**Background**

Small workshops still sort loose parts by hand: screws, inserts, contacts and moulded pieces arrive in bulk and have to lie singly and the right way round on a carrier. They need a benchtop delta sorting robot with a flexible feeder, complete with frame, hopper and controls, that one operator can refill and change over.

**Goals**

- Take parts in bulk, spread them out, find each one, inspect its underside, turn it to any angle and set it down on a carrier in front.
- Work over a circle of 380 mm diameter, with the nozzle tip from 80 to 200 mm above the bench. The customer's carriers are 80 mm high.
- Arms rated for 0.5 kg; the fitted gripper serves parts up to 10 g.
- Repeat a position within 0.2 mm.
- Hold at least 2.5 litres of metal or hard plastic parts at 2 kg per litre, and 0.6 kg spread out for picking.
- Change the picking surface without tools.

**Constraints**

- Fixed parts within 600 mm deep, 430 mm wide and 970 mm high. Moving arms may overhang; the customer guards them.
- At most 80 kg. Two people slide it into place.
- Single-phase 230 V, 600 W; compressed air at 5 bar through a 6 mm hose.
- A stop or an open guard must cut the power that moves robot and feeder, despite a single fault. Restart needs a separate reset.
- If power fails, loaded arms must not drop.
- Dry indoor use.
- 200 a year, at a middle price: cost matters, but not at the expense of repeatability.
- The maker is a small machine builder with a machine and sheet-metal shop. There is no money for moulds or dies, and fitters assemble by hand.

The designer's answer:

**Sharing out one circle**

The 380 mm circle has to hold three things in a row: carriers, an inspection point and the picking surface. I measure x backwards from the base's front edge and put the delta's centre line at x = 53. The circle then runs from x = -137 to 243. Carriers stand ahead of the base, the upward camera is at x = 28, and the vibrating tray runs from 64 to 258. The hopper stands behind it.

The control box needs about 485 x 386 x 235 mm. On edge beside the robot it makes the station 386 + 235 = 621 mm wide, against 430 allowed. Under the base it lifts the robot by 235 mm, and the carriers fall out of reach. So it goes on top, and its floor, a 20 mm deck, also carries the arms.

Four corner posts would be the obvious support. But the near arm's elbow swings out to y = -212 and its forks occupy x = 16 to 90, so a 30 mm post at the base's front corner would be hit. I use two 30 mm side frames at the rear instead. Below the knee they stay behind x = 261, and the deck overhangs forwards. The front and most of both sides stay open.

**Arms that reach the far edge**

The shoulders sit 50 mm from the centre line and 487 mm above the bench; the wrists sit 33 mm from the nozzle's axis. With upper arms of 162 mm and rods of 318 mm between pivots, the hardest point is the edge opposite an arm, with the tip at 80 mm. Shoulder and wrist are then 408 mm apart, against 480 mm fully stretched, and the arm stands 74° below level. At the near edge with the tip at 200 mm it rises 31° above level. The control range of -40° to +80° covers both.

Shorter rods would save height. But a sideways move of 190 mm swings a 318 mm rod by asin(190/318) = 37°, and a 280 mm rod by 43°, which is where a rod touches its bearing block. I keep 318.

Ball cups at the rod ends would need springs across each pair and would slide under load. I choose crossed pivots on ball bearings: a cross shaft in two flanged 9 x 17 x 5 bearings, with a fork on a 3 mm pin at each end. At peak torque an arm pushes 9 N m / 0.162 m = 56 N at the elbow. With the rod angles that is about 40 N a rod if the pair shares it evenly. A 10 x 8 mm carbon tube has 28 mm² of section, so it sees 1.4 MPa.

**Shoulders without play**

Holding the arms, platform and 0.5 kg takes an estimated 1.8 N m at one shoulder. A 100 W servo gives 0.32 N m, so it needs a reducer. A planetary unit with 5 arcminutes of play would move the elbow by 0.24 mm, more than the whole allowance. A size 14 strain-wave unit has practically none. Its flexspline is fixed and its circular spline turns the arm, which gives 31:1. At 3000 rpm the arm turns at 580°/s. The motor could give about 7 N m continuously, so the reducer's 4 N m rated and 9 N m peak set the limit. Its crossed-roller bearing carries the arm without a second support.

I have fitted no holding brake. Shorted windings slow the arms, then friction in reducer and seal, estimated at 2.5 N m, holds the 1.8 N m. That is too thin, as friction falls when the grease warms and the teeth run in. Before release each servo must get a spring-applied holding brake, for which room and 24 V current have yet to be found. Such a brake makes the motor some 30 to 40 mm longer: the near arm's would then end at x = 196 to 206 instead of 166, at the edge of what the deck's camera sees of the tray. Three brakes take about 3 x 0.3 = 0.9 A, more than the 24 V supply has to spare, and a larger supply must still fit the box and the 600 W.

The nozzle turns on a 20 mm hollow-shaft stepper, with air passing through the shaft. Its 0.015 N m accelerates a 0.5 kg load of 40 mm diameter (0.0001 kg m²) at 150 rad/s², or half a turn in about 0.3 s. The 6 mm cup pulls 1.4 N, fourteen times the weight of a 10 g part. Heavier parts need a larger cup on the same M5 port.

**Feeding and seeing**

Four voice coils shake the tray. In step they heave it with 40 N; front against rear they pitch it with 40 N x 0.07 m = 2.8 N m, which walks parts forwards. Four springs of 1.38 N/mm carry it 3.5 mm above its bumpers. A load of 7 N sinks it by 7/5.52 = 1.3 mm and leaves 2.2 mm for a shake of 1.5 mm. The tray is white acetal with a 4 mm floor, thin enough for the backlight. Magnets and two dowels hold it, so it comes off by hand, front edge first, since the chute overhangs its rear edge. A camera in the deck at x = 245 looks down on it, past the arms' motors.

The bin holds 161 x 177 x 92 mm plus its funnel, 3.0 litres. A bought linear vibrator drives the chute. The bin hangs clear of it on slotted posts, which set the depth of the parts' bed.

**Making two hundred**

Without moulds or dies, the shape has to come from plate, bar and sheet. Base, frames, deck, box sides and cheeks are milled from 6061. Upper arms, cross shafts, forks and platform are 7075, since they move or hold small bearings. Motor flanges and the lens hood are turned. Covers, bin and chute are 1.5 mm steel, laser-cut and bent. Where dowels locate frames and cheeks, one sits in a round hole and the other in a slot, so their pitch need not match exactly.

Motors, reducers, bearings, voice coils, vibrator, cameras, screen, drives and pneumatics are bought.

**Wires, stop and assembly**

Mains and signals run in separate ducts. Motor cables rise through the deck; one loom, with the air tube in it, hangs in a loop under the deck and follows a single rod to the platform. Stop button and guard open both channels of a safety relay, which drops the drives' torque inputs and two contactors in series. These also cut the stepper, voice coils and vibrator. Encoders stay alive, so the arms need homing only after the mains were off.

The base is built up first: camera, feeder, chute, bin, then frames. The deck is a second assembly, with box sides, shoulders, forearms and platform already on it, and is set on the frames whole. The wired panel, rear cover and hood follow. For service the hood slides forward 100 mm, its plugs and earth lead come off, and it lifts away.

**Check against the brief**

- Circle and heights: the arms reach all of both, using 31° of 40° up and 74° of 80° down; at the chute the nozzle's collar has 1 mm to spare. But camera and feeder keep the tip off 80 mm over part of the circle, and the buyer has yet to say whether that height is needed only over the carriers. Over the camera, the tray's rim and its floor the tip must stay above 117, 133 and 104 mm. Beside the tray it must stay above 92 mm, or the platform meets the raised rim.
- Arm load of 0.5 kg: static torque met on the estimate, 1.8 against 4 N m; motion at full load to be tested.
- Parts to 10 g: met at rest, 1.4 against 0.1 N; the grip in fast moves isn't shown, and the controller's acceleration limit has to be worked out for it.
- Spreading and finding parts: to be tested with the customer's parts.
- Turning: met, ±180°. Underside inspection: upward camera provided; to be tested.
- Repeatability of 0.2 mm: to be tested, including sway of the frames.
- Hopper and tray load: met, 3.0 litres against 2.5 and 0.7 kg against 0.6.
- Refill and changeover by one operator: 620 - 320 = 300 mm is free between bin and deck, open to the rear; to be tried.
- Tool-free tray change: met; the front edge needs about 28 N.
- Size: met. From stop button to bin it is 541 mm deep, 388 mm wide over the reset button and 875 mm high, against 600, 430 and 970.
- Mass: estimated at 65 kg against 80, without the brakes; to be weighed. Each box side has a hand grip.
- Supply: 230 V x 2.6 A = 598 W as rated, without the brakes and with no margin. But the reducers limit the arms to 3 x 4 N m x 10.1 rad/s = 121 W, and the 24 V side takes at most 24 V x 8.4 A = 202 W. That leaves 277 W of the 600 W for losses and brakes; to be measured. Air: met, 6 mm inlet with regulator.
- Stop and reset: provided in the circuit; to be validated.
- Arms hold without power: not met until the brakes are in, as it rests on friction; then to be tested.
- Price: not costed; parts and hours have to be priced before release. Volume: suits the processes. Dry indoor use: met with shielded bearings.

Some weak spots stay open. The tray's rear edge and corners lie outside the circle, so parts there must be shaken forwards. With the tip on the tray's floor the platform's lugs clear the chute's lips by only 2 mm, and by 0.7 mm once 7 N of parts sink the tray, so the lips must be cut lower. At the circle's rear edge a 15 mm collar on the nozzle would reach x = 243 + 7.5 = 250.5 and meet the chute, which shakes forward to 249.5. So the collar is no wider than the 11 mm holder above it: it reaches 243 + 5.5 = 248.5 and clears the chute by only 1 mm. The give of the vibrator's rubber mounts isn't in that sum and has to be worked out. The model lacks the holding brakes. The pivots have shields but no further seals. A platform shoved by hand leans its rods on bare blocks at 43°, which need soft stops. The funnel's 28.5° slope won't do for rubber parts; if metal or hard plastic ones hang in it too, it must be made steeper. The 24 V supply has 0.5 A to spare of 8.4 A, before the brakes. The cycle time still has to be measured.

design.py (build123d, millimetres) builds the pieces and their assembly, and ends with product, the parts list, where each made piece names the folder of its shop programs. Its other words: bodies: what moves as one, the first standing still; joins: how the copies of a body hold; joints: a tree, each at 0 in the pose drawn; stops: copies that meet at the end of a range; loops: pins that close a linkage; couples: gears, screws, belts and cables; springs: their two ends; cables: drawn only; order: each copy with the way it comes from, and how far; show: about six seconds of the product at work; carries: the load of its use; yearly: how many are made in a year; spec: the ratings, loads, sizes and flows of such a product; drives: what moves each axis; tools: tool points with their payload; unit: two parts of one bought reducer or screw. Part 1 of 4:

FILE: design.py
"""Benchtop delta robot with flexible feeder, 380 mm working diameter. +x runs from the screen to the rear."""

import math
from functools import cache
from typing import NamedTuple

from build123d import *


UP, DOWN, FORE, AFT, NEAR, FAR = (0, 0, 1), (0, 0, -1), (-1, 0, 0), (1, 0, 0), (0, -1, 0), (0, 1, 0)
BOTH = (1, -1)
ON_BASE = (Align.CENTER, Align.CENTER, Align.MIN)
HANGING = (Align.CENTER, Align.CENTER, Align.MAX)

# ---------------------------------------------------------------- sizes

# Metric screws: pitch, clearance hole, counterbore; ISO 4762 head and key
PITCH = {2: 0.4, 2.5: 0.45, 3: 0.5, 4: 0.7, 5: 0.8, 6: 1, 8: 1.25, 16: 1.5, 20: 1.5, 25: 1.5}
CLEARANCE = {2: 2.4, 2.5: 2.9, 3: 3.4, 4: 4.5, 5: 5.5, 6: 6.6, 8: 9, 10: 11}
COUNTERBORE = {3: 6, 4: 8, 5: 9.5, 6: 11, 8: 14, 10: 18}
CAP_HEAD = {2: (3.8, 1.5), 2.5: (4.5, 2), 3: (5.5, 2.5), 4: (7, 3), 5: (8.5, 4), 6: (10, 5), 8: (13, 6)}
BUTTON_HEAD = {3: (5.7, 1.65, 2), 4: (7.6, 2.2, 2.5)}  # ISO 7380
NUT = {3: (5.5, 2.4), 4: (7, 3.2), 5: (8, 4.7)}  # ISO 4032
LOCK_NUT = {4: 5, 5: 6.2}  # ISO 10511, height
TOOTHED_T, LUG_T, LUG_L, LUG_D = 0.5, 0.8, 16, 4.4  # DIN 6798 washer, DIN 46237 ring lug
CLINCH = {4: (5.4, 7.9, 2), 5: (6.4, 8.7, 2)}  # shank, body, height
LEAD_IN, BREAK = 0.3, 0.5  # chamfers on small and on large fits
POINT = 0.3  # of a 118 degree drill, in diameters
GROOVE = {1: (1.5, 0.8), 1.5: (2, 1.15)}  # width and depth by an O-ring's cord: 20 and 23% squeeze
PRESS = 0.02  # interference of dowels and bushes
DOWEL_PLAY, DOWEL_TRAVEL, DOWEL_ROOM = 0.03, 1, 11  # of each two dowels in the frame, one stands in a slot: its play across and along, and its depth

# Frame
HALF, LENGTH, FRONT, HEIGHT = 193, 417, -68, 875
BASE_T, BASE_R, EDGE = 30, 12, 1
FRAME_T, FOOT_X, FOOT_TOP, LEG_X, KNEE_Z, BRACE_X, TOE_X, TOE_Z = 30, 261, 64, 292, 417, 193, 145, 600
LONG_WINDOW = (319, 387, 287)  # from x, to x, top
TRUSS_WINDOWS = [[(218, 597), (290, 597), (290, 476)], [(320, 597), (388, 597), (320, 472)], [(387, 527), (387, 412), (323, 412)]]
WINDOW_R, WINDOW_RIM, RECESS = 10, 3, 1.5
DECK_Z, DECK_T = 620, 20
DECK_TOP = DECK_Z + DECK_T

# Control box
SHEET, BEND_R, HOOD_R, HOOD_LAP, HOOD_LIP, LIP_HALF = 1.5, 1.5, 18, 22, 20, 177
BOX_X = FRONT + SHEET
SIDE_T, REAR_X, REAR_FLANGE = 12, 360, 22
INSIDE = HALF - SIDE_T
REAR_PLAY = 0.3  # a side, between the rear panel's flanges and the side plates
REAR_HALF = INSIDE - REAR_PLAY
SIDE_SLOPE = (864, 804)  # heights at which the rear corner's slope starts and ends
SIDE_POCKETS = [[(-28, 851, 12), (322, 851, 12), (322, 699, 10)], [(-23, 811, 8), (-23, 660, 8), (316, 660, 7)]]
GRIP_X, GRIP_W, GRIP_Z = 375, 30, (652, 798)
EYE = [(360, 808, 4), (387, 808, 4), (387, 815, 4), (360, 842, 4)]
SIDE_SCREW_X, SIDE_SCREW_Z = 349, (690, 819)
SCREEN_Y, SCREEN_Z, SCREEN_W, SCREEN_H = -24, 739, 266, 148
BUTTON_Y, BUTTON_Z, BUTTON_HOLE = 157, 685, 19
RESET_X, RESET_Z = -46, 760  # on the far side
SWITCH_Y, SWITCH_Z, SWITCH_W, SWITCH_L = 142, 603, 30, 31
LIGHT_X, LIGHT_Y, LIGHT_L, LIGHT_W, LIGHT_H = 97, 129, 150, 56, 28  # short enough for the rear elbow to rise behind it
FAN_Y, FAN_Z, FAN_W, FAN_T, FAN_PITCH = 70, 795, 80, 25, 71.5  # 80 mm fan
GUARD_T = 1.5  # wire guard on the fan
INLET, GUARD, NETWORK = (138, 765), (-15, 738), (15, 738)  # y and z on the rear panel
AIR_Y, AIR_Z, BOWL_X, BOWL_W = -136, 765, 376, 52  # the filter's bowl drains and comes off through a notch in the deck
PANEL_Z, PANEL_T, PANEL_X, PANEL_HALF = 648, 2, (-28, 340), 170
PANEL_TOP = PANEL_Z + PANEL_T
RAIL_Y, RAIL_W, RAIL_H = 103, 35, 7.5  # EN 60715 top-hat rail
DUCT_W, DUCT_H, DUCT_WALL, DUCT_PITCH = 25, 60, 1.5, 12.5
TOP_CAMERA_X, TOP_CAMERA_Z, CAMERA_W, CAMERA_HOLE = 245, 632, 29, 44  # it looks past motor 2, and its lens rings hang under the deck
FEEDER_WAY_X, RISER_X = 188, 305  # where the feeder's cables pass the deck, and climb the near frame
IO_AT, IO_SIZE, IO_POST, IO_PITCH, IO_ROW = (60, 795), (100, 76), 8, 13, 31  # x and z on the far side plate
BOARD_T = 1.6

# Delta: centre line, shoulder height and radius, links, half the rod spacing, platform radius
CENTRE_X, SHOULDER_Z, SHOULDER_R = 53, 487, 50
ARM_L, ROD_L, ROD_HALF, WRIST_R = 162, 318, 30, 33
AZIMUTHS = (150, 270, 30)
SHOULDER_RANGE = (-40, 80)  # no stops: the controller limits the three angles together, to the working space
RATIO = 31
POSE = Vector(51, -39, 247)  # where the platform stands

# Shoulder. Stations along its axis count from the arm's middle plane toward the motor.
CHEEK_IN, CHEEK_OUT, CHEEK_EDGE = 7, 32, 2.5
CHEEK_TOP = DECK_Z - SHOULDER_Z
CHEEK_OUTLINE = [(-56, -51, 3), (14, -51, 30), (47, -16, 30), (47, 64, 5), (38, 73, 5), (21, 73, 6), (21, CHEEK_TOP), (-30, CHEEK_TOP), (-30, 65, 6), (-56, 65, 3)]
SCOOP_R = 28
REDUCER_D, OUTPUT_D, FIXED_PCD, OUTPUT_PCD = 70, 50, 64, 44  # size 14 hat-type strain-wave unit
OUTPUT_AT, REDUCER_AT, REDUCER_END, OUTPUT_BORE = 4.5, 13, 29.5, 54
FLANGE_D, FLANGE_AT, MOTOR_AT = 77, 26, 38
FLANGE_ROOM, ROOM_AT = FLANGE_D + 1, FLANGE_AT - 0.5  # the flange's skirt reaches into the cheek and centres on the reducer itself
FLANGE_SEAL, MOTOR_SEAL, HUB_SEAL = (53, 1.5), (34, 1), (36, 1.5)  # bore and cord of the O-rings round the reducer's grease
MOTOR_W, MOTOR_PILOT, MOTOR_PCD, MOTOR_EAR, SHAFT_D, SHAFT_END = 40, 30, 46, 5, 8, 13  # 40 mm servo face
ENCODER_AT, MOTOR_END = 97, 113  # 75 long: a 100 W servo without a holding brake
HUB_R, HUB_EYE, HUB_WINDOW, WINDOW_T, ARM_T = 27, 32, 39, 1, 12
WINDOW_AT = GROOVE[HUB_SEAL[1]][1] - OUTPUT_AT
BLOCK, BLOCK_W, BLOCK_R = 24, 22, 6  # bearing block at each elbow and wrist
ARM_BACK = [(28, HUB_R, 20), (98, 31, 110), (ARM_L - BLOCK / 2, BLOCK / 2, 10)]
ARM_BELLY = [(ARM_L - 9, -BLOCK / 2, 10), (120, 1, 60), (60, 1.5, 70)]
ARM_POCKETS = [[(49, -2), (61, 24), (76, 4)], [(63, 25), (94, 25), (77, 4)], [(79, 4), (96, 24), (108, 4)], [(98, 25), (122, 18), (110, 4)],
               [(112, 3), (123, 17), (127, 1)], [(125, 18), (144, 11), (129, 1)], [(130, 0), (145, 9), (145, -5)]]
ARM_PANEL = [(27, 24, 2), (98, 27.5, 100), (142, 11.5, 2), (142, -4.5, 2), (120, 4, 60), (60, 4.5, 70), (34, -9, 2)]
POCKET_DEPTH, POCKET_R, PANEL_DEPTH = 8, 1.6, 0.8
FLAG_T, FLAG_AT, FLAG_X = 1.5, 2.4, (6, 24)
FLAG_BLADE = [(FLAG_X[0], 45), (17, 43, 15), (34, 32.5), (34, 31), (FLAG_X[1], 31)]  # it darkens the sensor from 7 degrees up to the top of the range, so that homing knows its way
SENSOR_X, SENSOR_Y, SENSOR_SLOT = 1, 57, 5

# Elbows, rods and platform
BEARING_D, BEARING_BORE, BEARING_W, BEARING_LIP, LIP_T, KEEPER = 17, 9, 5, 19, 1.1, 8.3  # F689ZZ
SEAT_D, JOURNAL_D, LIP_SEAT = BEARING_D - 0.01, BEARING_BORE - 0.01, BEARING_LIP + 0.3  # N7, and g6: the shaft slides in by hand
COLLAR_D, COLLAR_T, SHIM_T = 10.6, 1.5, 0.5  # collar, shim and clip close on the inner rings; the shim is picked, in steps of 0.01, to leave no end play
CLIP_D, CLIP_T, CLIP_GROOVE = 7, 0.9, 0.95  # DIN 6799
PIN_D, PIVOT_D, PIVOT_W, PIVOT_LIP, PIVOT_LIP_T = 3, 6, 2.5, 7.2, 0.6  # two MF63ZZ back to back in each tongue, which lies between their flanges
PIVOT_SEAT, SPACER_D, SPACER_T = PIVOT_D + 0.03, 4, 0.5  # the outer rings are bonded with retaining compound; the pin's press fit, 0.002 to 0.016, takes up the bearings' play
TONGUE_T, TONGUE_AT, TONGUE_END, CENTRE_HOLE = 2 * (PIVOT_W - PIVOT_LIP_T), 16, 35, 2
FORK_W, FORK_H, FORK_L, SLOT_END, ROD_D, ROD_BORE = 13, 14, 18, 14.5, 10, 8  # the fork swings 49 degrees on its tongue, further than the rod can
SLOT_W, SLOT_R = 2 * (PIVOT_W + SPACER_T) + 0.1, 1.6
TIE_AT, LOOM_D, LEAD_D = (170, 243), 6, 3.5  # the sleeve, and the stepper's lead in it
PLATFORM_R, PLATFORM_FLOOR, LUG_R = 19, 3, 10  # the rods swing over each lug's upper corner
STEPPER_W, STEPPER_L, STEPPER_PILOT, STEPPER_PITCH, SPINDLE_D = 20, 28, 15, 16, 5  # 20 mm stepper face
STEPPER_Z, STEPPER_SEAT = PLATFORM_FLOOR - BLOCK / 2, STEPPER_PILOT + 0.04
HOLDER_D, HOLDER_Z, HOLDER_L, COUPLING_D, COUPLING_Z, COUPLING_L, SPIGOT = 11, -15, 16, 10, 22, 18, 8
SPINDLE_SEAL, SEAL_AT, SET_SCREW_AT, SPINDLE_FLAT = (SPINDLE_D, 1), 5.9, 3, 2.2
TIP_Z = -55
FEELER_X, FEELER_Z, FEELER_W = 13, 27, 20
FEELER_FLAG = 5  # the coupling's long set screw; the bracket is set with a feeler gauge, so that it passes the sensor by 0.8
EAR_X, EAR_SLOPE, EAR_TIE, EAR_W = 26, 50, 9, 6  # the leads are tied to an ear of the sensor's bracket, midway between the rods that bring them

# Feeder
FEEDER_X = 161
TUB_L, TUB_W, TUB_H, TUB_WALL, TUB_FLOOR, TUB_RIM, TUB_EDGE = 206, 310, 36, 8, 8, 3, 2
RIM_WALL, RIM_GAP = 2, 1.5  # the rim stands round the tray's frame, which may dip into it
TRAY_L, TRAY_W, TRAY_Z, TRAY_H, TRAY_WALL, TRAY_DEPTH, TRAY_R = 194, 300, 91, 42, 6, 29, 8
TRAY_FLOOR, FLOOR_Z = 4, TRAY_Z + TRAY_H - TRAY_DEPTH  # thin enough to let the light through
CARRIER_L, CARRIER_W, CARRIER_Z, SHAKE, ROCK = TRAY_L - 2, TRAY_W - 2, 72, 1.5, 0.5
TRAY_LOAD, TRAY_RISE, TRAY_DROP = 7, 2, 3.5  # 7 N of parts sink the tray by 1.3; it rises to its stop, and drops to its bumpers
BUMPER_D, BUMPER_BORE, BUMPER_T, BUMPER_GIVE = 28, 12, 2, 1  # the coil stays off its cup's floor with the bumper squeezed by half
WELL_L, WELL_W, WELL_R = 178, 284, 24  # the backlight stands in a well of frame and tray, above the coils' pads
PAD_Z, PAD_T, PAD_L, PAD_W = 62, 4, 186, 290  # the well's floor hangs inside the housing
COIL_X, COIL_Y, COIL_D, CUP_FOOT_D, CUP_FOOT, AIR_GAP = 70, 123, 30, 37, 6, 0.5
MAGNET_X, MAGNET_Y, MAGNET_D, MAGNET_T, STRIKER_D, STRIKER_T = 88, 141, 10, 2, 12, 2
SPRING_D, SPRING_WIRE, SPRING_COILS, SPRING_FREE = 36, 2, 3, 20.3  # 1.38 N/mm; the ends are ground to length within 0.2
LED_GRID, LED_PITCH, LAMP_PLUG = (12, 18), (14, 15), (28, -60)  # the diffuser stands one pitch above them
LAMP_L, LAMP_W, LAMP_CORNER, LAMP_BOSS, LAMP_POST, LAMP_SPACER, DIFFUSER_T = 172, 278, 14, 3, 30, 15, 3
TUB_BED = BASE_T + TUB_FLOOR
LAMP_Z = TUB_BED + LAMP_BOSS + LAMP_POST
CHANNEL_W, CHANNEL_H = 10, 5  # the camera's leads are laid under its housing and the feeder with their plugs on

# Upward camera
CAMERA_X, HOUSING_L, HOUSING_W, HOUSING_H = 28, 52, 56, 65
SHADE_D, SHADE_H, SHADE_BORE, GLASS_D, LENS_HOLE = 52, 22, 44, 46, 30

# Hopper
BIN_X, BIN_HALF, THROAT_HALF = 388, (80.5, 88.5), (34.5, 53.5)  # inside, along x and y
BIN_TOP, FUNNEL_Z, THROAT_Z, THROAT_END = 320, 228, 203, 166
SKIRT_END = 144  # sides and rear stay inside the chute at the top of the posts' slots
WEIR_END, WEIR_LEAN = 146, 30  # the front wall ends in a weir that leans in under the throat; the posts' slots set it 3.5 to 32.5 above the chute
CHUTE_X, CHUTE_HALF, CHUTE_Z, CHUTE_H = (250, 432), 59, 137, 35
LIP_H, CHUTE_SLOPE = 8, (288, 312)
POST_X, POST_Y, POST_W, POST_T, POST_TOP, POST_FOOT = 374, 67, 30, 4, 200, 32
HANGER_T, HANGER_SCREW_Z = 3, (146, 163)
POST_R, HANGER_R = 2 * POST_T, 2 * HANGER_T  # inside radii of the bends in S355
VIBRATOR_X, MOUNT_H, THROW, THROW_ANGLE = 350, 20, 0.5, 20
VIBRATOR_Z = BASE_T + MOUNT_H


# ---------------------------------------------------------------- sketch and hole helpers

def outline(corners):
    """A face through corners (x, y) or (x, y, radius)."""
    points, runs = [Vector(c[0], c[1]) for c in corners], []
    for k, corner in enumerate(corners):
        here = points[k]
        back, on = (points[k - 1] - here).normalized(), (points[(k + 1) % len(points)] - here).normalized()
        radius, half = corner[2] if len(corner) > 2 else 0, math.radians(back.get_angle(on)) / 2
        reach = radius / math.tan(half)
        runs.append((here + back * reach, here + (back + on).normalized() * (radius / math.sin(half) - radius), here + on * reach) if radius else (here,))
    edges = []
    for before, run in zip(runs[-1:] + runs, runs):
        if (run[0] - before[-1]).length > 1e-6:
            edges.append(Edge.make_line(before[-1], run[0]))
        if len(run) == 3:
            edges.append(Edge.make_three_point_arc(*run))
    return Face(Wire(edges))


def shifted(points, by, closed=False):
    """The polyline moved to its left."""
    points, out = [Vector(p[0], p[1]) for p in points], []
    for k, here in enumerate(points):
        ways = [(here - points[k - 1]).normalized()] if k or closed else []
        ways += [(points[(k + 1) % len(points)] - here).normalized()] if k < len(points) - 1 or closed else []
        middle = (ways[0] + ways[-1]).normalized()
        moved = here + Vector(-middle.Y, middle.X) * (by / middle.dot(ways[0]))
        out.append((moved.X, moved.Y))
    return out


def folded(line, t, radius):
    """The section of a bent sheet that lies to the left of line; a corner may give its own inside radius."""
    one, other = [p[:2] for p in line], shifted(line, t)
    for k in range(1, len(line) - 1):
        r = line[k][2] if len(line[k]) > 2 else radius
        a, b, c = (Vector(*p[:2]) for p in line[k - 1:k + 2])
        left = (b - a).cross(c - b).Z > 0
        one[k], other[k] = (*one[k], r + t * left), (*other[k], r + t * (not left))
    return outline(one + other[::-1])


def rounded(corners, radius):
    return outline([(x, y, radius) for x, y in corners])


def prism(face, plane, length, start=0, mode=Mode.ADD):
    """Extrudes a face, laid on plane, from start along the plane's normal."""
    extrude(plane.offset(start) * face, amount=length, dir=plane.z_dir, mode=mode)


def turned(profile, mode=Mode.ADD):
    """Revolves corners (radius, z) about z."""
    revolve(Plane.XZ * outline(profile), Axis.Z, mode=mode)


def block(xs, ys, zs, mode=Mode.ADD):
    with Locations((min(xs), min(ys), min(zs))):
        Box(*(abs(b - a) for a, b in (xs, ys, zs)), align=Align.MIN, mode=mode)


def barrel(d, length, at=(0, 0, 0), way=UP, mode=Mode.ADD):
    with Locations(facing(at, way)):
        Cylinder(d / 2, length, align=ON_BASE, mode=mode)


def facing(at, way):
    return Location(Plane(origin=at, z_dir=way))


def ring_of(d, angles, z):
    return [(d / 2 * math.cos(math.radians(a)), d / 2 * math.sin(math.radians(a)), z) for a in angles]


def corners_of(x, y, z):
    return [(i * x, j * y, z) for i in BOTH for j in BOTH]


class Holes(NamedTuple):
    """Like holes. way points out of the metal; sunk is the depth of a counterbore; a flat hole is drilled and tapped close to its floor."""
    kind: str
    d: float
    points: list
    way: tuple
    depth: float
    through: bool = True
    sunk: float = 0
    head: float = 0
    flat: bool = False

    @property
    def pilot(self):
        """Diameter and depth of the drill that goes before the tap or reamer."""
        if self.kind == "tap":
            return 6.8 if self.d == 8 else round(self.d - PITCH[self.d], 2), self.depth + (1.6 if self.flat else 3) * PITCH[self.d] * (not self.through)
        return round(round(self.d, 1) - 0.15, 2), self.depth + 1 * (not self.through)

    def seats(self, *frames):
        """Where the screw's head bears, or the pin's middle lies, on each copy of the piece."""
        return [frame * facing(Vector(p) - Vector(self.way) * self.sunk, self.way) for frame in frames or [Pos()] for p in self.points]


def tapped(m, points, way, depth, through=False, flat=False):
    return Holes("tap", m, points, way, depth, through, flat=flat)


def cleared(m, points, way, depth, sunk=0):
    return Holes("drill", CLEARANCE[m], points, way, depth, True, sunk, COUNTERBORE[m] if sunk else 0)


def reamed(d, points, way, depth, through=False):
    return Holes("ream", d, points, way, depth, through)


def drilled(d, points, way, depth, through=True):
    return Holes("drill", d, points, way, depth, through)


def drill(*tables):
    for h in tables:
        with Locations(*[facing(p, h.way) for p in h.points]):
            Cylinder(h.d / 2, h.depth, align=HANGING, mode=Mode.SUBTRACT)
            if h.sunk:
                Cylinder(h.head / 2, h.sunk, align=HANGING, mode=Mode.SUBTRACT)
            if h.kind != "drill" and not h.through:
                d, depth = h.pilot
                add(Solid.revolve(Plane.XZ * outline([(0, 0), (d / 2, 0), (d / 2, -depth), (0, -depth - POINT * d * (not h.flat))]), 360, Axis.Z), mode=Mode.SUBTRACT)
            if h.kind == "ream":
                Cone(h.d / 2, h.d / 2 + LEAD_IN, LEAD_IN, align=HANGING, mode=Mode.SUBTRACT)


def dowel_slot(d, dowel, other, way):
    """The mouth of a slot for one dowel, pointing at the other. It looks into the metal."""
    across = (d + DOWEL_PLAY) / 2
    along = across + DOWEL_TRAVEL / 2
    mouth = Plane(origin=dowel, x_dir=Vector(other) - Vector(dowel), z_dir=-Vector(way))
    return mouth * rounded([(along, -across), (along, across), (-along, across), (-along, -across)], across)


def cut_slots(mouths):
    for mouth in mouths:
        extrude(mouth, amount=DOWEL_ROOM, mode=Mode.SUBTRACT)
        extrude(Face(mouth.outer_wire().offset_2d(LEAD_IN)), amount=LEAD_IN, dir=mouth.normal_at(), taper=45, mode=Mode.SUBTRACT)


def seal_groove(seal, z, way):
    """Cuts an O-ring's groove into the face at z, which looks that way."""
    middle, (width, depth) = sum(seal) / 2, GROOVE[seal[1]]
    turned([(middle + s * width / 2, z - way[2] * down) for s, down in ((-1, 0), (1, 0), (1, depth), (-1, depth))], Mode.SUBTRACT)


def level(points, z, frame=Pos()):
    """The points, seen from frame, brought to height z."""
    return [(*tuple((frame * Pos(p)).position)[:2], z) for p in points]


def both_sides(points, z):
    return [(x, s * y, z) for s in BOTH for x, y, _ in points]


def threads(*tables):
    """The tapped holes of a bought unit."""
    return [{"male": False, "d": h.d, "pitch": PITCH[h.d], "from": list(p), "to": list(Vector(p) - Vector(h.way) * h.depth)} for h in tables for p in h.points]


def male(d, start, end, pitch=None):
    return {"male": True, "d": d, "pitch": pitch or PITCH[d], "from": list(start), "to": list(end)}


# ---------------------------------------------------------------- kinematics

class Leg(NamedTuple):
    angle: float  # of the upper arm, down from level
    frame: Location  # on the centre line: x outward, y along the shoulder's axis
    cheek: Location  # on the shoulder's axis: x outward, y up, z away from the motor
    drive: Location  # the same, with x inward and z toward the motor
    arm: Location
    output: Location
    elbow: Location  # x down the rods, z along the cross shaft
    wrist: Location
    rods: list  # on the upper pins: x down the rod, z along the pin


def leg(azimuth, platform):
    """The pose of one leg for a place of the platform."""
    frame = Pos(CENTRE_X, 0, 0) * Rot(0, 0, azimuth)
    wrist = (frame.inverse() * Pos(platform)).position + Vector(WRIST_R, 0, 0)
    out, drop = wrist.X - SHOULDER_R, SHOULDER_Z - wrist.Z
    span = math.hypot(out, drop)
    angle = math.atan2(drop, out) - math.acos((ARM_L ** 2 + span ** 2 - ROD_L ** 2 + wrist.Y ** 2) / (2 * ARM_L * span))
    elbow = Vector(SHOULDER_R + ARM_L * math.cos(angle), 0, SHOULDER_Z - ARM_L * math.sin(angle))
    slope = Rot(0, math.degrees(math.atan2(elbow.Z - wrist.Z, wrist.X - elbow.X)), 0)
    swing = Rot(0, 0, math.degrees(math.asin(wrist.Y / ROD_L)))
    cheek = frame * Pos(SHOULDER_R, 0, SHOULDER_Z) * Rot(90, 0, 0)
    arm = cheek * Rot(0, 0, -math.degrees(angle))
    return Leg(math.degrees(angle), frame, cheek, cheek * Rot(0, 180, 0), arm, arm * Rot(0, 180, 0),
               frame * Pos(elbow) * slope * Rot(90, 0, 0), frame * Pos(wrist) * slope * Rot(90, 0, 0),
               [frame * Pos(elbow) * slope * Pos(0, s * ROD_HALF, 0) * swing for s in BOTH])


LEGS = [leg(a, POSE) for a in AZIMUTHS]
CHEEKS, DRIVES, ARMS, OUTPUTS = ([getattr(g, name) for g in LEGS] for name in ("cheek", "drive", "arm", "output"))
SHAFTS = [g.elbow for g in LEGS] + [g.wrist for g in LEGS]
RODS = [rod for g in LEGS for rod in g.rods]
FORKS = RODS + [rod * Pos(ROD_L, 0, 0) * Rot(0, 0, 180) for rod in RODS]
PLATFORM = Pos(POSE) * Rot(0, 0, AZIMUTHS[0])
LUGS = [Rot(0, 0, 120 * k) * Pos(WRIST_R, 0, 0) * Rot(90, 0, 0) for k in range(3)]
BLOCKS = [arm * Pos(ARM_L, 0, 0) for arm in ARMS] + [PLATFORM * lug for lug in LUGS]
FEEDER, CAMERA, BIN = Pos(FEEDER_X, 0, 0), Pos(CAMERA_X, 0, BASE_T), Pos(BIN_X, 0, 0)
VIBRATOR = Pos(VIBRATOR_X, 0, VIBRATOR_Z)
POSTS = [Pos(POST_X, 0, 0) * Rot(0, 0, turn) for turn in (0, 180)]
LIGHTS = [Pos(LIGHT_X, s * LIGHT_Y, DECK_Z) for s in BOTH]
LIGHT_WAYS = both_sides([(LIGHT_X + 23, LIGHT_Y - 21, 0)], DECK_TOP)
SWITCH = Pos(FRONT + SWITCH_L, SWITCH_Y, SWITCH_Z)


# ---------------------------------------------------------------- shoulder

FIXED_ANGLES = [22.5 + 45 * k for k in range(8)]
OUTPUT_ANGLES = [90 * k + s * 15 for k in range(4) for s in BOTH]
CHEEK_MID = -(CHEEK_IN + CHEEK_OUT) / 2
CHEEK_TAPS = tapped(3, ring_of(FIXED_PCD, FIXED_ANGLES, -REDUCER_AT), DOWN, REDUCER_AT - CHEEK_IN, through=True)
CHEEK_SENSOR = tapped(2.5, [(SENSOR_X + s * 4.5, SENSOR_Y, -CHEEK_IN) for s in BOTH], UP, 8)
CHEEK_SCREWS = tapped(6, [(x, CHEEK_TOP, CHEEK_MID) for x in (-12, 3)], FAR, 14)
CHEEK_DOWELS = reamed(5 - PRESS, [(x, CHEEK_TOP, CHEEK_MID) for x in (-23, 14)], FAR, 8)
NEIGHBOUR = CHEEKS[0].inverse() * CHEEKS[1]  # the next shoulder's axis, seen from a cheek


@cache
def make_cheek():
    with BuildPart() as cheek:
        prism(outline(CHEEK_OUTLINE), Plane.XY, CHEEK_OUT - CHEEK_IN, -CHEEK_OUT)
        chamfer([e for e in cheek.edges() if abs(e.tangent_at().Z) < 0.5], CHEEK_EDGE)
        seat = REDUCER_D / 2
        turned([(0, -CHEEK_OUT), (FLANGE_ROOM / 2, -CHEEK_OUT), (FLANGE_ROOM / 2, -ROOM_AT), (seat + BREAK, -ROOM_AT), (seat, -ROOM_AT + BREAK), (seat, -REDUCER_AT),
                (OUTPUT_BORE / 2, -REDUCER_AT), (OUTPUT_BORE / 2, -CHEEK_IN), (0, -CHEEK_IN)], Mode.SUBTRACT)
        with Locations(NEIGHBOUR):  # room for the next arm's hub
            Cylinder(SCOOP_R, 40, align=ON_BASE, mode=Mode.SUBTRACT)
        drill(CHEEK_TAPS, CHEEK_SENSOR, CHEEK_SCREWS, CHEEK_DOWELS)
    return cheek.part


FLANGE_SCREWS = cleared(3, ring_of(FIXED_PCD, FIXED_ANGLES, MOTOR_AT), UP, MOTOR_AT - REDUCER_END, sunk=4.5)
FLANGE_TAPS = tapped(4, ring_of(MOTOR_PCD, (45, 225), MOTOR_AT), UP, 6.2, flat=True)  # blind, as they lie inside the seal
FLANGE_RIM = [(FLANGE_D / 2 - BREAK, FLANGE_AT), (FLANGE_D / 2, FLANGE_AT + BREAK), (FLANGE_D / 2, MOTOR_AT - EDGE), (FLANGE_D / 2 - EDGE, MOTOR_AT)]
FLANGE_BORE = [(MOTOR_PILOT / 2 + BREAK, MOTOR_AT), (MOTOR_PILOT / 2, MOTOR_AT - BREAK), (MOTOR_PILOT / 2, REDUCER_END), (REDUCER_D / 2, REDUCER_END),
               (REDUCER_D / 2, FLANGE_AT + BREAK), (REDUCER_D / 2 + BREAK, FLANGE_AT)]  # both H7, on the h7 of motor and reducer


@cache
def make_motor_flange():
    with BuildPart() as flange:
        turned(FLANGE_RIM + FLANGE_BORE)
        seal_groove(FLANGE_SEAL, REDUCER_END, DOWN)
        seal_groove(MOTOR_SEAL, MOTOR_AT, UP)
        drill(FLANGE_SCREWS, FLANGE_TAPS)
    return flange.part


def keeper_holes(side, x=0):
    """The two screws that hold a bearing's flange."""
    return tapped(3, [(x + s * KEEPER, -s * KEEPER, side * BLOCK_W / 2) for s in BOTH], (0, 0, side), 7)


def bearing_seats(place):
    """Cuts the seats of two flanged bearings through a block."""
    half, bore, lip = BLOCK_W / 2, SEAT_D / 2, LIP_SEAT / 2
    side = [(0, half), (lip, half), (lip, half - LIP_T), (bore + LEAD_IN, half - LIP_T), (bore, half - LIP_T - LEAD_IN)]
    revolve(place * (Plane.XZ * outline(side + [(r, -z) for r, z in side[::-1]])), Axis(place), mode=Mode.SUBTRACT)


HUB_SCREWS = cleared(3, ring_of(OUTPUT_PCD, OUTPUT_ANGLES, ARM_T / 2), UP, ARM_T, sunk=3)
ARM_EYES = drilled(3, [(41, y, ARM_T / 2) for y in (2, 21)], UP, ARM_T)
FLAG_TAPS = tapped(2, [(x, HUB_R, -3.4) for x in (14, 20.5)], FAR, 4.2)
ARM_KEEPERS = [keeper_holes(side, ARM_L) for side in BOTH]


@cache
def make_upper_arm():
    with BuildPart() as arm:
        root = ring_of(2 * HUB_R, [-62], 0)[0][:2]  # where the belly leaves the hub
        tip = [(ARM_L, BLOCK / 2), (ARM_L, -BLOCK / 2)]
        prism(outline([root, (0, HUB_R), *ARM_BACK, *tip, *ARM_BELLY]), Plane.XY, ARM_T, -ARM_T / 2)
        Cylinder(HUB_R, ARM_T)
        with BuildSketch(Plane.XY.offset(-BLOCK_W / 2)):
            with Locations((ARM_L, 0)):
                RectangleRounded(BLOCK, BLOCK, BLOCK_R)
        extrude(amount=BLOCK_W)
        for pocket in ARM_POCKETS:
            prism(rounded(pocket, POCKET_R), Plane.XY, POCKET_DEPTH, -ARM_T / 2, Mode.SUBTRACT)
        prism(outline(ARM_PANEL), Plane.XY, PANEL_DEPTH, ARM_T / 2 - PANEL_DEPTH, Mode.SUBTRACT)
        # Pilot on the reducer's output, and a seat for the hub window and its O-ring
        pilot, window = OUTPUT_D / 2, HUB_WINDOW / 2 + 0.2
        turned([(0, -ARM_T / 2), (pilot + LEAD_IN, -ARM_T / 2), (pilot, LEAD_IN - ARM_T / 2), (pilot, -OUTPUT_AT), (window, -OUTPUT_AT), (window, WINDOW_AT + WINDOW_T),
                (HUB_EYE / 2, WINDOW_AT + WINDOW_T), (HUB_EYE / 2, ARM_T / 2), (0, ARM_T / 2)], Mode.SUBTRACT)
        bearing_seats(Pos(ARM_L, 0, 0))
        drill(HUB_SCREWS, ARM_EYES, FLAG_TAPS, *ARM_KEEPERS)
    return arm.part


@cache
def make_hub_window():  # keeps the reducer's grease in
    with BuildPart() as window:
        Cylinder(HUB_WINDOW / 2, WINDOW_T, align=ON_BASE)
    return window.part


FLAG_HOLES = cleared(2, [(x, HUB_R + FLAG_T, z) for x, _, z in FLAG_TAPS.points], FAR, FLAG_T)


@cache
def make_home_flag():
    with BuildPart() as flag:
        root = FLAG_BLADE[-1][1]
        prism(folded([(root, FLAG_AT + FLAG_T), (HUB_R, FLAG_AT + FLAG_T), (HUB_R, -ARM_T / 2)], FLAG_T, FLAG_T), Plane.YZ, FLAG_X[1] - FLAG_X[0], FLAG_X[0])
        prism(outline([(FLAG_X[0], root), *FLAG_BLADE]), Plane.XY, FLAG_T, FLAG_AT)
        drill(FLAG_HOLES)
    return flag.part


SENSOR_HOLES = cleared(2.5, [(x, y, CHEEK_IN) for x, y, _ in CHEEK_SENSOR.points], UP, 2 * CHEEK_IN)


@cache
def make_home_sensor():
    with BuildPart() as sensor:
        block((SENSOR_X - 8, SENSOR_X + 8), (SENSOR_Y - 8, SENSOR_Y + 6), (-CHEEK_IN, CHEEK_IN))
        beam = FLAG_AT + FLAG_T / 2
        for zs in ((-CHEEK_IN, beam - SENSOR_SLOT / 2), (beam + SENSOR_SLOT / 2, CHEEK_IN)):
            block((SENSOR_X - 3, SENSOR_X + 3), (SENSOR_Y - 16, SENSOR_Y - 8), zs)
        drill(SENSOR_HOLES)
    return sensor.part


RACE_R, RACE_AT, ROLLER = 28, 20, 2.5


@cache
def make_flexspline():
    with BuildPart() as spline:
        turned([(17.5, 6), (18, 6), (18, 27), (RACE_R + 0.3, 27), (RACE_R + 0.3, RACE_AT + ROLLER - 0.3), (RACE_R + ROLLER, RACE_AT), (RACE_R + 0.3, RACE_AT - ROLLER + 0.3),
                (RACE_R + 0.3, REDUCER_AT), (REDUCER_D / 2, REDUCER_AT), (REDUCER_D / 2, REDUCER_END), (17.5, REDUCER_END)])
        drill(drilled(3.5, ring_of(FIXED_PCD, FIXED_ANGLES, REDUCER_END), UP, REDUCER_END - REDUCER_AT))
    return spline.part


@cache
def make_crossed_rollers():
    with BuildPart() as rollers:
        turned([(RACE_R - ROLLER, RACE_AT), (RACE_R, RACE_AT - ROLLER), (RACE_R + ROLLER - 0.3, RACE_AT - 0.3), (RACE_R + ROLLER - 0.3, RACE_AT + 0.3), (RACE_R, RACE_AT + ROLLER)])
    return rollers.part


OUTPUT_TAPS = tapped(3, ring_of(OUTPUT_PCD, OUTPUT_ANGLES, OUTPUT_AT), DOWN, 6)


@cache
def make_circular_spline():
    with BuildPart() as spline:
        groove = ROLLER + 0.05
        turned([(18.05, OUTPUT_AT), (OUTPUT_D / 2, OUTPUT_AT), (OUTPUT_D / 2, 13.5), (RACE_R - 0.3, 13.5), (RACE_R - 0.3, RACE_AT - groove + 0.3), (RACE_R - groove, RACE_AT),
                (RACE_R - 0.3, RACE_AT + groove - 0.3), (RACE_R - 0.3, 26.5), (20, 26.5), (20, 13), (18.05, 13)])
        drill(OUTPUT_TAPS)
    return spline.part


KEY_W, KEY_TOP, WAVE_WEB = 3, 5.2, 3  # DIN 6885 key


@cache
def make_wave_generator():  # its Oldham coupling, which takes up the run-out that the two pilots leave, is drawn as one with it
    with BuildPart() as generator:
        turned([(4, 6.5), (17.45, 6.5), (17.45, 12.5), (8, 12.5), (8, 27), (SHAFT_D / 2, 27), (SHAFT_D / 2, SHAFT_END), (1.7, SHAFT_END), (1.7, SHAFT_END - WAVE_WEB), (4, SHAFT_END - WAVE_WEB)])
        block((-KEY_W / 2, KEY_W / 2), (0, KEY_TOP + 0.2), (SHAFT_END, 27), Mode.SUBTRACT)
    return generator.part


MOTOR_SCREWS = cleared(4, ring_of(MOTOR_PCD, (45, 225), MOTOR_AT + MOTOR_EAR), UP, MOTOR_EAR)
ROTOR_TAP = tapped(3, [(0, 0, SHAFT_END)], DOWN, 9)
MOTOR_BEARINGS = (MOTOR_AT + 2, ENCODER_AT - 6)
PLUG_TOP = MOTOR_W / 2 + 11


def motor_shell(start, end):
    """A length of the servo's square body, with its corners fluted for the fixing screws."""
    with Locations((0, 0, start)):
        Box(MOTOR_W, MOTOR_W, end - start, align=ON_BASE)
    for x, y, _ in ring_of(MOTOR_PCD + 2.5, (45, 135, 225, 315), 0):
        barrel(10, end - start, (x, y, start), mode=Mode.SUBTRACT)


@cache
def make_servo_stator():
    with BuildPart() as stator:
        motor_shell(MOTOR_AT + MOTOR_EAR, ENCODER_AT)
        prism(rounded([(x * MOTOR_W / 2, y * MOTOR_W / 2) for x, y in ((1, 1), (-1, 1), (-1, -1), (1, -1))], 3), Plane.XY, MOTOR_EAR, MOTOR_AT)
        barrel(MOTOR_PILOT, 2.5, (0, 0, MOTOR_AT), DOWN)
        front, rear = MOTOR_BEARINGS
        turned([(0, MOTOR_AT - 2.5), (4.2, MOTOR_AT - 2.5), (4.2, front), (9.5, front), (9.5, front + 6), (10.3, front + 6), (10.3, rear), (9.5, rear), (9.5, ENCODER_AT), (0, ENCODER_AT)], Mode.SUBTRACT)
        drill(MOTOR_SCREWS)
    return stator.part


@cache
def make_servo_bearing():
    with BuildPart() as bearing:
        turned([(SHAFT_D / 2 + 0.03, 0), (9.5, 0), (9.5, 6), (SHAFT_D / 2 + 0.03, 6)])
    return bearing.part


@cache
def make_servo_encoder():
    with BuildPart() as encoder:
        motor_shell(ENCODER_AT, MOTOR_END)
        chamfer(encoder.edges().group_by(Axis.Z)[-1], EDGE)
        barrel(26, 9, (0, 0, ENCODER_AT), mode=Mode.SUBTRACT)
        block((-9, 9), (MOTOR_W / 2, PLUG_TOP), (MOTOR_END - 24, MOTOR_END - 2))  # keyed plugs for power and encoder
        chamfer(encoder.edges().group_by(Axis.Y)[-1], 2)
        for screw in corners_of(11.5, 11.5, MOTOR_END):  # the cap's screws
            barrel(4.6, 1.5, screw, DOWN, Mode.SUBTRACT)
            barrel(3.6, 1.3, Vector(screw) - Vector(0, 0, 0.2), DOWN)
    return encoder.part


@cache
def make_servo_rotor():
    with BuildPart() as rotor:
        barrel(SHAFT_D, ENCODER_AT + 6 - SHAFT_END, (0, 0, SHAFT_END))
        front, rear = MOTOR_BEARINGS
        barrel(10, rear - front - 6.1, (0, 0, front + 6.05))
        barrel(20, rear - front - 10, (0, 0, front + 8))  # magnets
        barrel(22, 1, (0, 0, ENCODER_AT + 5))  # code disc
        block((-KEY_W / 2, KEY_W / 2), (0, KEY_TOP), (SHAFT_END + 1, SHAFT_END + 13))
        drill(ROTOR_TAP)
    return rotor.part


# ---------------------------------------------------------------- forearms

SHAFT_EYES = [reamed(PIVOT_SEAT, [(0, side * TONGUE_T / 2, s * ROD_HALF) for s in BOTH], (0, side, 0), TONGUE_T, through=True) for side in BOTH]


@cache
def make_cross_shaft():
    with BuildPart() as shaft:
        r, collar, groove = JOURNAL_D / 2, BLOCK_W / 2, -BLOCK_W / 2 - SHIM_T
        tip = [(r, TONGUE_END - BREAK), (r - BREAK, TONGUE_END), (CENTRE_HOLE / 2, TONGUE_END), (0, TONGUE_END - CENTRE_HOLE / 2)]
        turned([(r, groove - CLIP_GROOVE), (CLIP_D / 2, groove - CLIP_GROOVE), (CLIP_D / 2, groove), (r, groove),
                (r, collar), (COLLAR_D / 2, collar), (COLLAR_D / 2, collar + COLLAR_T), (r, collar + COLLAR_T), *tip, *[(x, -z) for x, z in tip[::-1]]])
        for end in BOTH:
            for side in BOTH:
                block((-r, r), (side * TONGUE_T / 2, side * r), (end * TONGUE_AT, end * TONGUE_END), Mode.SUBTRACT)
        drill(*SHAFT_EYES)
    return shaft.part


FORK_EYE = reamed(PIN_D - PRESS, [(0, 0, FORK_H / 2)], UP, FORK_H, through=True)
BOND, ROD_SHORT = 0.05, 0.5  # glue gap, and the room at each end of a tube by which the jig sets the rod's length
SPIGOT_D, SPIGOT_END = ROD_BORE - 2 * BOND, FORK_L + 13  # bonded in the tube
FORK_VENT = drilled(4, [(SPIGOT_END, 0, 0)], AFT, SPIGOT_END - SLOT_END)  # lets the air out as the tube is bonded


@cache
def make_fork():
    with BuildPart() as fork:
        nose = FORK_W / 2
        prism(outline([(-nose, -nose, nose), (FORK_L, -nose), (FORK_L, nose), (-nose, nose, nose)]), Plane.XY, FORK_H, -FORK_H / 2)
        block((-nose, SLOT_END), (-nose, nose), (-SLOT_W / 2, SLOT_W / 2), Mode.SUBTRACT)
        fillet(fork.edges().filter_by(Axis.Y).filter_by_position(Axis.X, SLOT_END - 0.1, SLOT_END + 0.1), SLOT_R)
        barrel(SPIGOT_D, SPIGOT_END - FORK_L, (FORK_L, 0, 0), AFT)
        chamfer(fork.faces().sort_by(Axis.X)[-1].edges(), BREAK)
        drill(FORK_EYE, FORK_VENT)
    return fork.part


TUBE_AT = FORK_L + ROD_SHORT
TUBE_L = ROD_L - 2 * TUBE_AT


@cache
def make_carbon_rod():
    with BuildPart() as rod:
        with BuildSketch(Plane.YZ.offset(TUBE_AT)):
            Circle(ROD_D / 2)
            Circle(ROD_BORE / 2, mode=Mode.SUBTRACT)
        extrude(amount=TUBE_L)
    return rod.part


@cache
def make_pivot_outer_ring():
    with BuildPart() as ring:
        race, lip = PIVOT_W / 2, PIVOT_W - PIVOT_LIP_T
        turned([(2.2, 0), (PIVOT_D / 2, 0), (PIVOT_D / 2, lip), (PIVOT_LIP / 2, lip), (PIVOT_LIP / 2, PIVOT_W), (2.2, PIVOT_W), (2.2, race + 0.4), (2.6, race), (2.2, race - 0.4)])
    return ring.part


@cache
def make_pivot_inner_ring():
    with BuildPart() as ring:
        race = PIVOT_W / 2
        turned([(PIN_D / 2, 0), (2.17, 0), (2.17, race - 0.4), (2.57, race), (2.17, race + 0.4), (2.17, PIVOT_W), (PIN_D / 2, PIVOT_W)])
    return ring.part


@cache
def make_outer_ring():
    with BuildPart() as ring:
        turned([(5.9, -0.2), (7.4, -0.2), (7.4, 0), (BEARING_LIP / 2, 0), (BEARING_LIP / 2, -LIP_T), (BEARING_D / 2, -LIP_T), (BEARING_D / 2, -BEARING_W), (5.9, -BEARING_W),
                (5.9, -3.3), (6.7, -BEARING_W / 2), (5.9, -1.7)])
    return ring.part


@cache
def make_inner_ring():
    with BuildPart() as ring:
        turned([(BEARING_BORE / 2, 0), (5.85, 0), (5.85, -1.72), (6.63, -BEARING_W / 2), (5.85, -3.28), (5.85, -BEARING_W), (BEARING_BORE / 2, -BEARING_W)])
    return ring.part


LOOM_OFF = (ROD_D + LOOM_D) / 2 + 0.2


@cache
def make_cable_tie():
    with BuildPart() as tie:
        with BuildSketch(Plane.YZ):
            for grow, mode in ((2, Mode.ADD), (0, Mode.SUBTRACT)):
                with Locations((0, -LOOM_OFF / 2)):
                    SlotCenterToCenter(LOOM_OFF, ROD_D + grow, rotation=90, mode=mode)
        extrude(amount=1.25, both=True)
        block((-2, 2), (-2, 2), (-LOOM_OFF - ROD_D / 2 - 0.5, -LOOM_OFF - ROD_D / 2 - 3))
    return tie.part


EAR = Pos(EAR_X, 0, BLOCK / 2) * Rot(0, -EAR_SLOPE, 0) * Pos(EAR_TIE, 0, 0)  # on its underside, at the tie: x up the ear
LEAD_OFF = FLAG_T + 1 + LEAD_D / 2


@cache
def make_loom_tie():  # a figure of eight round the leads and the bracket's ear, captive behind the ear's head
    with BuildPart() as tie:
        with BuildSketch(Plane.YZ):
            for grow, mode in ((2, Mode.ADD), (0, Mode.SUBTRACT)):
                with Locations((0, FLAG_T / 2)):
                    Rectangle(EAR_W + grow, FLAG_T + grow, mode=mode)
                with Locations((0, LEAD_OFF)):
                    Circle((LEAD_D + grow) / 2, mode=mode)
        extrude(amount=1.25, both=True)
        with Locations((0, 0, LEAD_OFF + LEAD_D / 2 + 0.5)):
            Box(4, 4, 2.5, align=ON_BASE)
    return tie.part


# ---------------------------------------------------------------- platform and nozzle

STEPPER_SCREWS = cleared(2, corners_of(STEPPER_PITCH / 2, STEPPER_PITCH / 2, -BLOCK / 2), DOWN, PLATFORM_FLOOR)
FEELER_TAPS = tapped(2, [(FEELER_X + 7, s * 6.5, BLOCK / 2) for s in BOTH], UP, 4.5)
LUG_KEEPERS = [h._replace(points=[tuple((lug * Pos(p)).position) for p in h.points], way=tuple(Plane(lug).z_dir * side))
               for lug in LUGS for side in BOTH for h in [keeper_holes(side)]]


@cache
def make_platform():
    with BuildPart() as platform:
        Cylinder(PLATFORM_R, BLOCK)
        for lug in LUGS:
            end = BLOCK / 2
            prism(outline([(-WRIST_R, -end), (end, -end, BLOCK_R), (end, end, LUG_R), (-WRIST_R, end)]), Plane(lug), BLOCK_W, -BLOCK_W / 2)
        fillet([e for e in platform.edges().filter_by(Axis.Z) if abs(math.hypot(e.center().X, e.center().Y) - PLATFORM_R) < 0.01 and abs(e.center().Y) > 1], 4.2)
        with BuildSketch(Plane.XY.offset(STEPPER_Z)):
            RectangleRounded(STEPPER_W + 0.6, STEPPER_W + 0.6, 3.2)
        extrude(amount=BLOCK, mode=Mode.SUBTRACT)
        Cylinder(STEPPER_SEAT / 2, BLOCK, mode=Mode.SUBTRACT)
        for lug in LUGS:
            bearing_seats(lug)
        drill(STEPPER_SCREWS, FEELER_TAPS, *LUG_KEEPERS)
    return platform.part


STEPPER_TAPS = tapped(2, level(STEPPER_SCREWS.points, STEPPER_Z), DOWN, 4)
STEPPER_PLUG, FEELER_PLUG, PLUG_W = (FEELER_X + 1, 0, 16), (FEELER_X - 2.5, -13, FEELER_Z + 2), 6  # keyed sockets


@cache
def make_stepper_case():
    with BuildPart() as case:
        with Locations((0, 0, STEPPER_Z)):
            Box(STEPPER_W, STEPPER_W, STEPPER_L, align=ON_BASE)
        fillet(case.edges().filter_by(Axis.Z), 3)
        barrel(STEPPER_PILOT, 1.5, (0, 0, STEPPER_Z), DOWN)
        barrel(SPINDLE_D + 0.06, STEPPER_L + 1.5, (0, 0, STEPPER_Z - 1.5), mode=Mode.SUBTRACT)
        barrel(10.4, STEPPER_L - 10, (0, 0, STEPPER_Z + 5), mode=Mode.SUBTRACT)
        block((STEPPER_W / 2, STEPPER_PLUG[0]), (-PLUG_W / 2, PLUG_W / 2), (STEPPER_PLUG[2] - PLUG_W / 2, STEPPER_PLUG[2] + PLUG_W / 2))
        drill(STEPPER_TAPS)
    return case.part


@cache
def make_stepper_rotor():
    with BuildPart() as rotor:
        length = COUPLING_Z - HOLDER_Z + 2 * SPIGOT
        barrel(SPINDLE_D, length, (0, 0, HOLDER_Z - SPIGOT))
        barrel(10, STEPPER_L - 10.1, (0, 0, STEPPER_Z + 5.05))
        barrel(2.5, length, (0, 0, HOLDER_Z - SPIGOT), mode=Mode.SUBTRACT)
        for z in (HOLDER_Z - SET_SCREW_AT, COUPLING_Z + SET_SCREW_AT):  # flats for the set screws
            block((SPINDLE_FLAT, SPINDLE_D), (-SPINDLE_D, SPINDLE_D), (z - 1.5, z + 1.5), Mode.SUBTRACT)
    return rotor.part

def sleeve_holes(d, length):
    """A brass sleeve's seat on the spindle, its M5 air port and its set screw."""
    return [reamed(SPINDLE_D, [(0, 0, 0)], DOWN, SPIGOT), tapped(5, [(0, 0, length)], UP, 4.5), tapped(2.5, [(d / 2, 0, SET_SCREW_AT)], AFT, d / 2, through=True)]


def sleeve(d, length):
    with BuildPart() as part:
        Cylinder(d / 2, length, align=ON_BASE)
        chamfer(part.edges().filter_by(GeomType.CIRCLE), BREAK)
        seat, port, set_screw = sleeve_holes(d, length)
        barrel(port.pilot[0], length, mode=Mode.SUBTRACT)
        drill(seat, port, set_screw)
        width, depth = GROOVE[SPINDLE_SEAL[1]]  # past the set screw, so that its thread leaks nothing
        barrel(SPINDLE_D + 2 * depth, width, (0, 0, SEAL_AT - width / 2), mode=Mode.SUBTRACT)
    return part.part


@cache
def make_nozzle_holder():
    return sleeve(HOLDER_D, HOLDER_L)


@cache
def make_air_coupling():
    return sleeve(COUPLING_D, COUPLING_L)


NOZZLE_Z = HOLDER_Z - HOLDER_L


@cache
def make_nozzle():
    with BuildPart() as nozzle:
        turned([(1.25, 3.5), (2.5, 3.5), (2.5, 0), (4.5, 0), (4.5, -2), (HOLDER_D / 2, -2), (HOLDER_D / 2, -5), (5, -9), (1.25, -9)])  # no wider than its holder, to pass the chute
    return nozzle.part


@cache
def make_nozzle_needle():
    with BuildPart() as needle:
        end = TIP_Z - NOZZLE_Z + 2
        turned([(0.7, -4), (1.25, -4), (1.25, end + 1.5), (1.5, end + 1.5), (1.25, end), (0.7, end)])  # with a barb for the cup
    return needle.part


@cache
def make_suction_cup():
    with BuildPart() as cup:
        turned([(1.25, 5), (2, 5), (2.2, 2.5), (3, 0), (2.4, 0), (0.7, 1.5), (0.7, 2), (1.25, 2)])
    return cup.part


SWIVEL_PORT = (15, 16)  # out from the axis, above the coupling


@cache
def make_swivel_stem():
    with BuildPart() as stem:
        with BuildSketch():
            RegularPolygon(4, 6, major_radius=False)
        extrude(amount=3)
        turned([(0, -3.5), (2.5, -3.5), (2.5, 8), (3, 8), (3, 10), (0, 10)])
        barrel(2.5, 13.5, (0, 0, -3.5), mode=Mode.SUBTRACT)
    return stem.part


@cache
def make_swivel_elbow():
    with BuildPart() as elbow:
        out, high = SWIVEL_PORT
        barrel(11, high - 3.1, (0, 0, 3.1))
        with Locations((0, 0, high)):
            Sphere(5.4)
        barrel(9, out, (0, 0, high), AFT)
        barrel(10, 1.5, (out, 0, high), FORE)
        turned([(0, 3), (2.53, 3), (2.53, 7.95), (3.03, 7.95), (3.03, 10.05), (1.25, 10.05), (1.25, high), (0, high)], Mode.SUBTRACT)
        barrel(4, out + 2, (-2, 0, high), AFT, Mode.SUBTRACT)
    return elbow.part


FEELER_FOOT = cleared(2, level(FEELER_TAPS.points, BLOCK / 2 + FLAG_T), UP, FLAG_T)
FEELER_SCREWS = cleared(2, [(FEELER_X + FLAG_T, s * 3.5, FEELER_Z + 4) for s in BOTH], AFT, FLAG_T)
FEELER_THREADS = tapped(2, [(FEELER_X, y, z) for _, y, z in FEELER_SCREWS.points], AFT, 4, through=True)


@cache
def make_sensor_bracket():
    with BuildPart() as bracket:
        foot, window = BLOCK / 2, PLUG_W / 2 + 0.5
        prism(folded([(FEELER_X, FEELER_Z + 8), (FEELER_X, foot), (FEELER_X + 11, foot)], FLAG_T, FLAG_T), Plane.XZ, FEELER_W, -FEELER_W / 2)
        head = (EAR * Pos(1.5, 0, 0)).position
        prism(folded([(FEELER_X + 9, foot), (EAR_X, foot), (head.X, head.Z)], FLAG_T, FLAG_T), Plane.XZ, EAR_W, -EAR_W / 2)
        with Locations(EAR * Pos(3, 0, 0)):
            Box(3, EAR_W + 3, FLAG_T, align=ON_BASE)
        block((FEELER_X, FEELER_X + 6), (-window, window), (foot, STEPPER_PLUG[2] + window), Mode.SUBTRACT)  # for the stepper's socket
        drill(FEELER_FOOT, FEELER_SCREWS)
    return bracket.part


@cache
def make_nozzle_sensor():
    with BuildPart() as sensor:
        block((FEELER_X - 5, FEELER_X), (-6, 6), (FEELER_Z - 5, FEELER_Z + 7))
        x, y, z = FEELER_PLUG
        block((x - 2, x + 2), (y - 2, -6), (z, z + 4))
        drill(FEELER_THREADS)
    return sensor.part


# ---------------------------------------------------------------- feeder

COILS = corners_of(COIL_X, COIL_Y, TUB_BED)
LAMP_FIXINGS = corners_of(5 * LED_PITCH[0], 6 * LED_PITCH[1], TUB_BED + LAMP_BOSS)
TUB_SCREWS = cleared(5, corners_of(25, 125, TUB_BED), UP, TUB_FLOOR)
TUB_COILS = cleared(4, level(COILS, BASE_T), DOWN, TUB_FLOOR, sunk=4.5)
TUB_TAPS = tapped(3, LAMP_FIXINGS, UP, 7)
TUB_SOCKETS = tapped(16, [(TUB_L / 2, y, TUB_BED + 11) for y in (-72, -100)], AFT, TUB_WALL, through=True)  # coils and backlight


@cache
def make_feeder_housing():
    with BuildPart() as tub:
        with BuildSketch(Plane.XY.offset(BASE_T)):
            RectangleRounded(TUB_L, TUB_W, 12)
        extrude(amount=TUB_H)
        chamfer(tub.edges().group_by(Axis.Z)[-1], TUB_EDGE)
        with BuildSketch(Plane.XY.offset(BASE_T + TUB_H)):
            for gap, mode in ((RIM_GAP + RIM_WALL, Mode.ADD), (RIM_GAP, Mode.SUBTRACT)):
                RectangleRounded(CARRIER_L + 2 * gap, CARRIER_W + 2 * gap, TRAY_R + gap, mode=mode)
        extrude(amount=TUB_RIM)
        with BuildSketch(Plane.XY.offset(TUB_BED)):
            RectangleRounded(TUB_L - 2 * TUB_WALL, TUB_W - 2 * TUB_WALL, 10)
        extrude(amount=TUB_H, mode=Mode.SUBTRACT)
        for boss in LAMP_FIXINGS:
            barrel(8, LAMP_BOSS, boss, DOWN)
        block((-TUB_L / 2, TUB_L / 2), (-CHANNEL_W / 2, CHANNEL_W / 2), (BASE_T, BASE_T + CHANNEL_H), Mode.SUBTRACT)
        drill(TUB_SCREWS, TUB_COILS, TUB_TAPS, TUB_SOCKETS)
    return tub.part


CARRIER_SCREWS = cleared(4, level(COILS, PAD_Z + PAD_T), UP, PAD_T)
CARRIER_DOWELS = reamed(3 - PRESS, [(-WELL_L / 2 - 3.5, s * 100, TRAY_Z) for s in BOTH], UP, 6)  # 2 proud, at the front, where the tray is lifted
CARRIER_MAGNETS = drilled(MAGNET_D + 2 * BOND, corners_of(MAGNET_X, MAGNET_Y, TRAY_Z), UP, MAGNET_T, through=False)


@cache
def make_tray_frame():
    with BuildPart() as frame:
        with BuildSketch(Plane.XY.offset(CARRIER_Z)):
            RectangleRounded(CARRIER_L, CARRIER_W, TRAY_R)
        extrude(amount=TRAY_Z - CARRIER_Z)
        with BuildSketch(Plane.XY.offset(PAD_Z)):
            RectangleRounded(PAD_L, PAD_W, TRAY_R)
        extrude(amount=CARRIER_Z - PAD_Z)
        with BuildSketch(Plane.XY.offset(PAD_Z + PAD_T)):
            RectangleRounded(WELL_L, WELL_W, WELL_R)
        extrude(amount=TRAY_H, mode=Mode.SUBTRACT)
        with BuildSketch(Plane.XY.offset(PAD_Z)) as window:
            Rectangle(TRAY_L - 20, 2 * (COIL_Y - 23))
            Rectangle(2 * (COIL_X - 21), TRAY_W - 20)
            fillet(window.vertices(), 9)
        extrude(amount=PAD_T, mode=Mode.SUBTRACT)
        drill(CARRIER_SCREWS, CARRIER_DOWELS, CARRIER_MAGNETS)
    return frame.part


TRAY_INSERTS = drilled(4, CARRIER_MAGNETS.points, DOWN, 6.6, through=False)._replace(sunk=STRIKER_T, head=STRIKER_D + 0.5)
TRAY_EYES = drilled(3.5, CARRIER_DOWELS.points, DOWN, 3, through=False)  # with room for the acetal to grow when warm


@cache
def make_tray():
    with BuildPart() as tray:
        with BuildSketch(Plane.XY.offset(TRAY_Z)):
            RectangleRounded(TRAY_L, TRAY_W, TRAY_R)
        extrude(amount=TRAY_H)
        with BuildSketch(Plane.XY.offset(FLOOR_Z)):
            RectangleRounded(TRAY_L - 2 * TRAY_WALL, TRAY_W - 2 * TRAY_WALL, 7)
        extrude(amount=TRAY_H, mode=Mode.SUBTRACT)
        chamfer(tray.edges().group_by(Axis.Z)[-1], EDGE)
        with BuildSketch(Plane.XY.offset(TRAY_Z)):
            RectangleRounded(WELL_L, WELL_W, WELL_R)
        extrude(amount=FLOOR_Z - TRAY_FLOOR - TRAY_Z, mode=Mode.SUBTRACT)
        drill(TRAY_INSERTS, TRAY_EYES)
    return tray.part


@cache
def make_striker():
    with BuildPart() as striker:
        turned([(3.4, 0), (STRIKER_D / 2, 0), (STRIKER_D / 2, -STRIKER_T), (1.7, -STRIKER_T), (1.7, -1.7)])
    return striker.part


COIL_H = PAD_Z - TUB_BED
SPRING_L = COIL_H - CUP_FOOT
CUP_TAP, COIL_TAP = tapped(4, [(0, 0, 0)], DOWN, 6, flat=True), tapped(4, [(0, 0, COIL_H)], UP, 7)
CUP_H, CUP_FLOOR, CUP_POLE, CUP_ROOF = COIL_H - TRAY_DROP - BUMPER_T, 3, 9, 17


@cache
def make_magnet_cup():  # the spring stands on its foot, and the lead leaves under the spring
    with BuildPart() as cup:
        turned([(0, 0), (CUP_FOOT_D / 2, 0), (CUP_FOOT_D / 2, CUP_FOOT), (COIL_D / 2, CUP_FOOT), (COIL_D / 2, CUP_H), (5 + AIR_GAP, CUP_H), (5 + AIR_GAP, CUP_ROOF),
                (11.5 + AIR_GAP, CUP_ROOF), (11.5 + AIR_GAP, CUP_FLOOR), (6.5 - AIR_GAP, CUP_FLOOR), (6.5 - AIR_GAP, CUP_POLE), (0, CUP_POLE)])
        drill(CUP_TAP)
    return cup.part


@cache
def make_voice_coil():  # flexures centre it in its air gap and let it lean
    with BuildPart() as coil:
        room, top = TRAY_DROP + BUMPER_GIVE, CUP_ROOF - TRAY_RISE
        turned([(0, CUP_POLE + room), (6.5, CUP_POLE + room), (6.5, CUP_FLOOR + room), (11.5, CUP_FLOOR + room), (11.5, top), (5, top), (5, COIL_H), (0, COIL_H)])
        drill(COIL_TAP)
    return coil.part
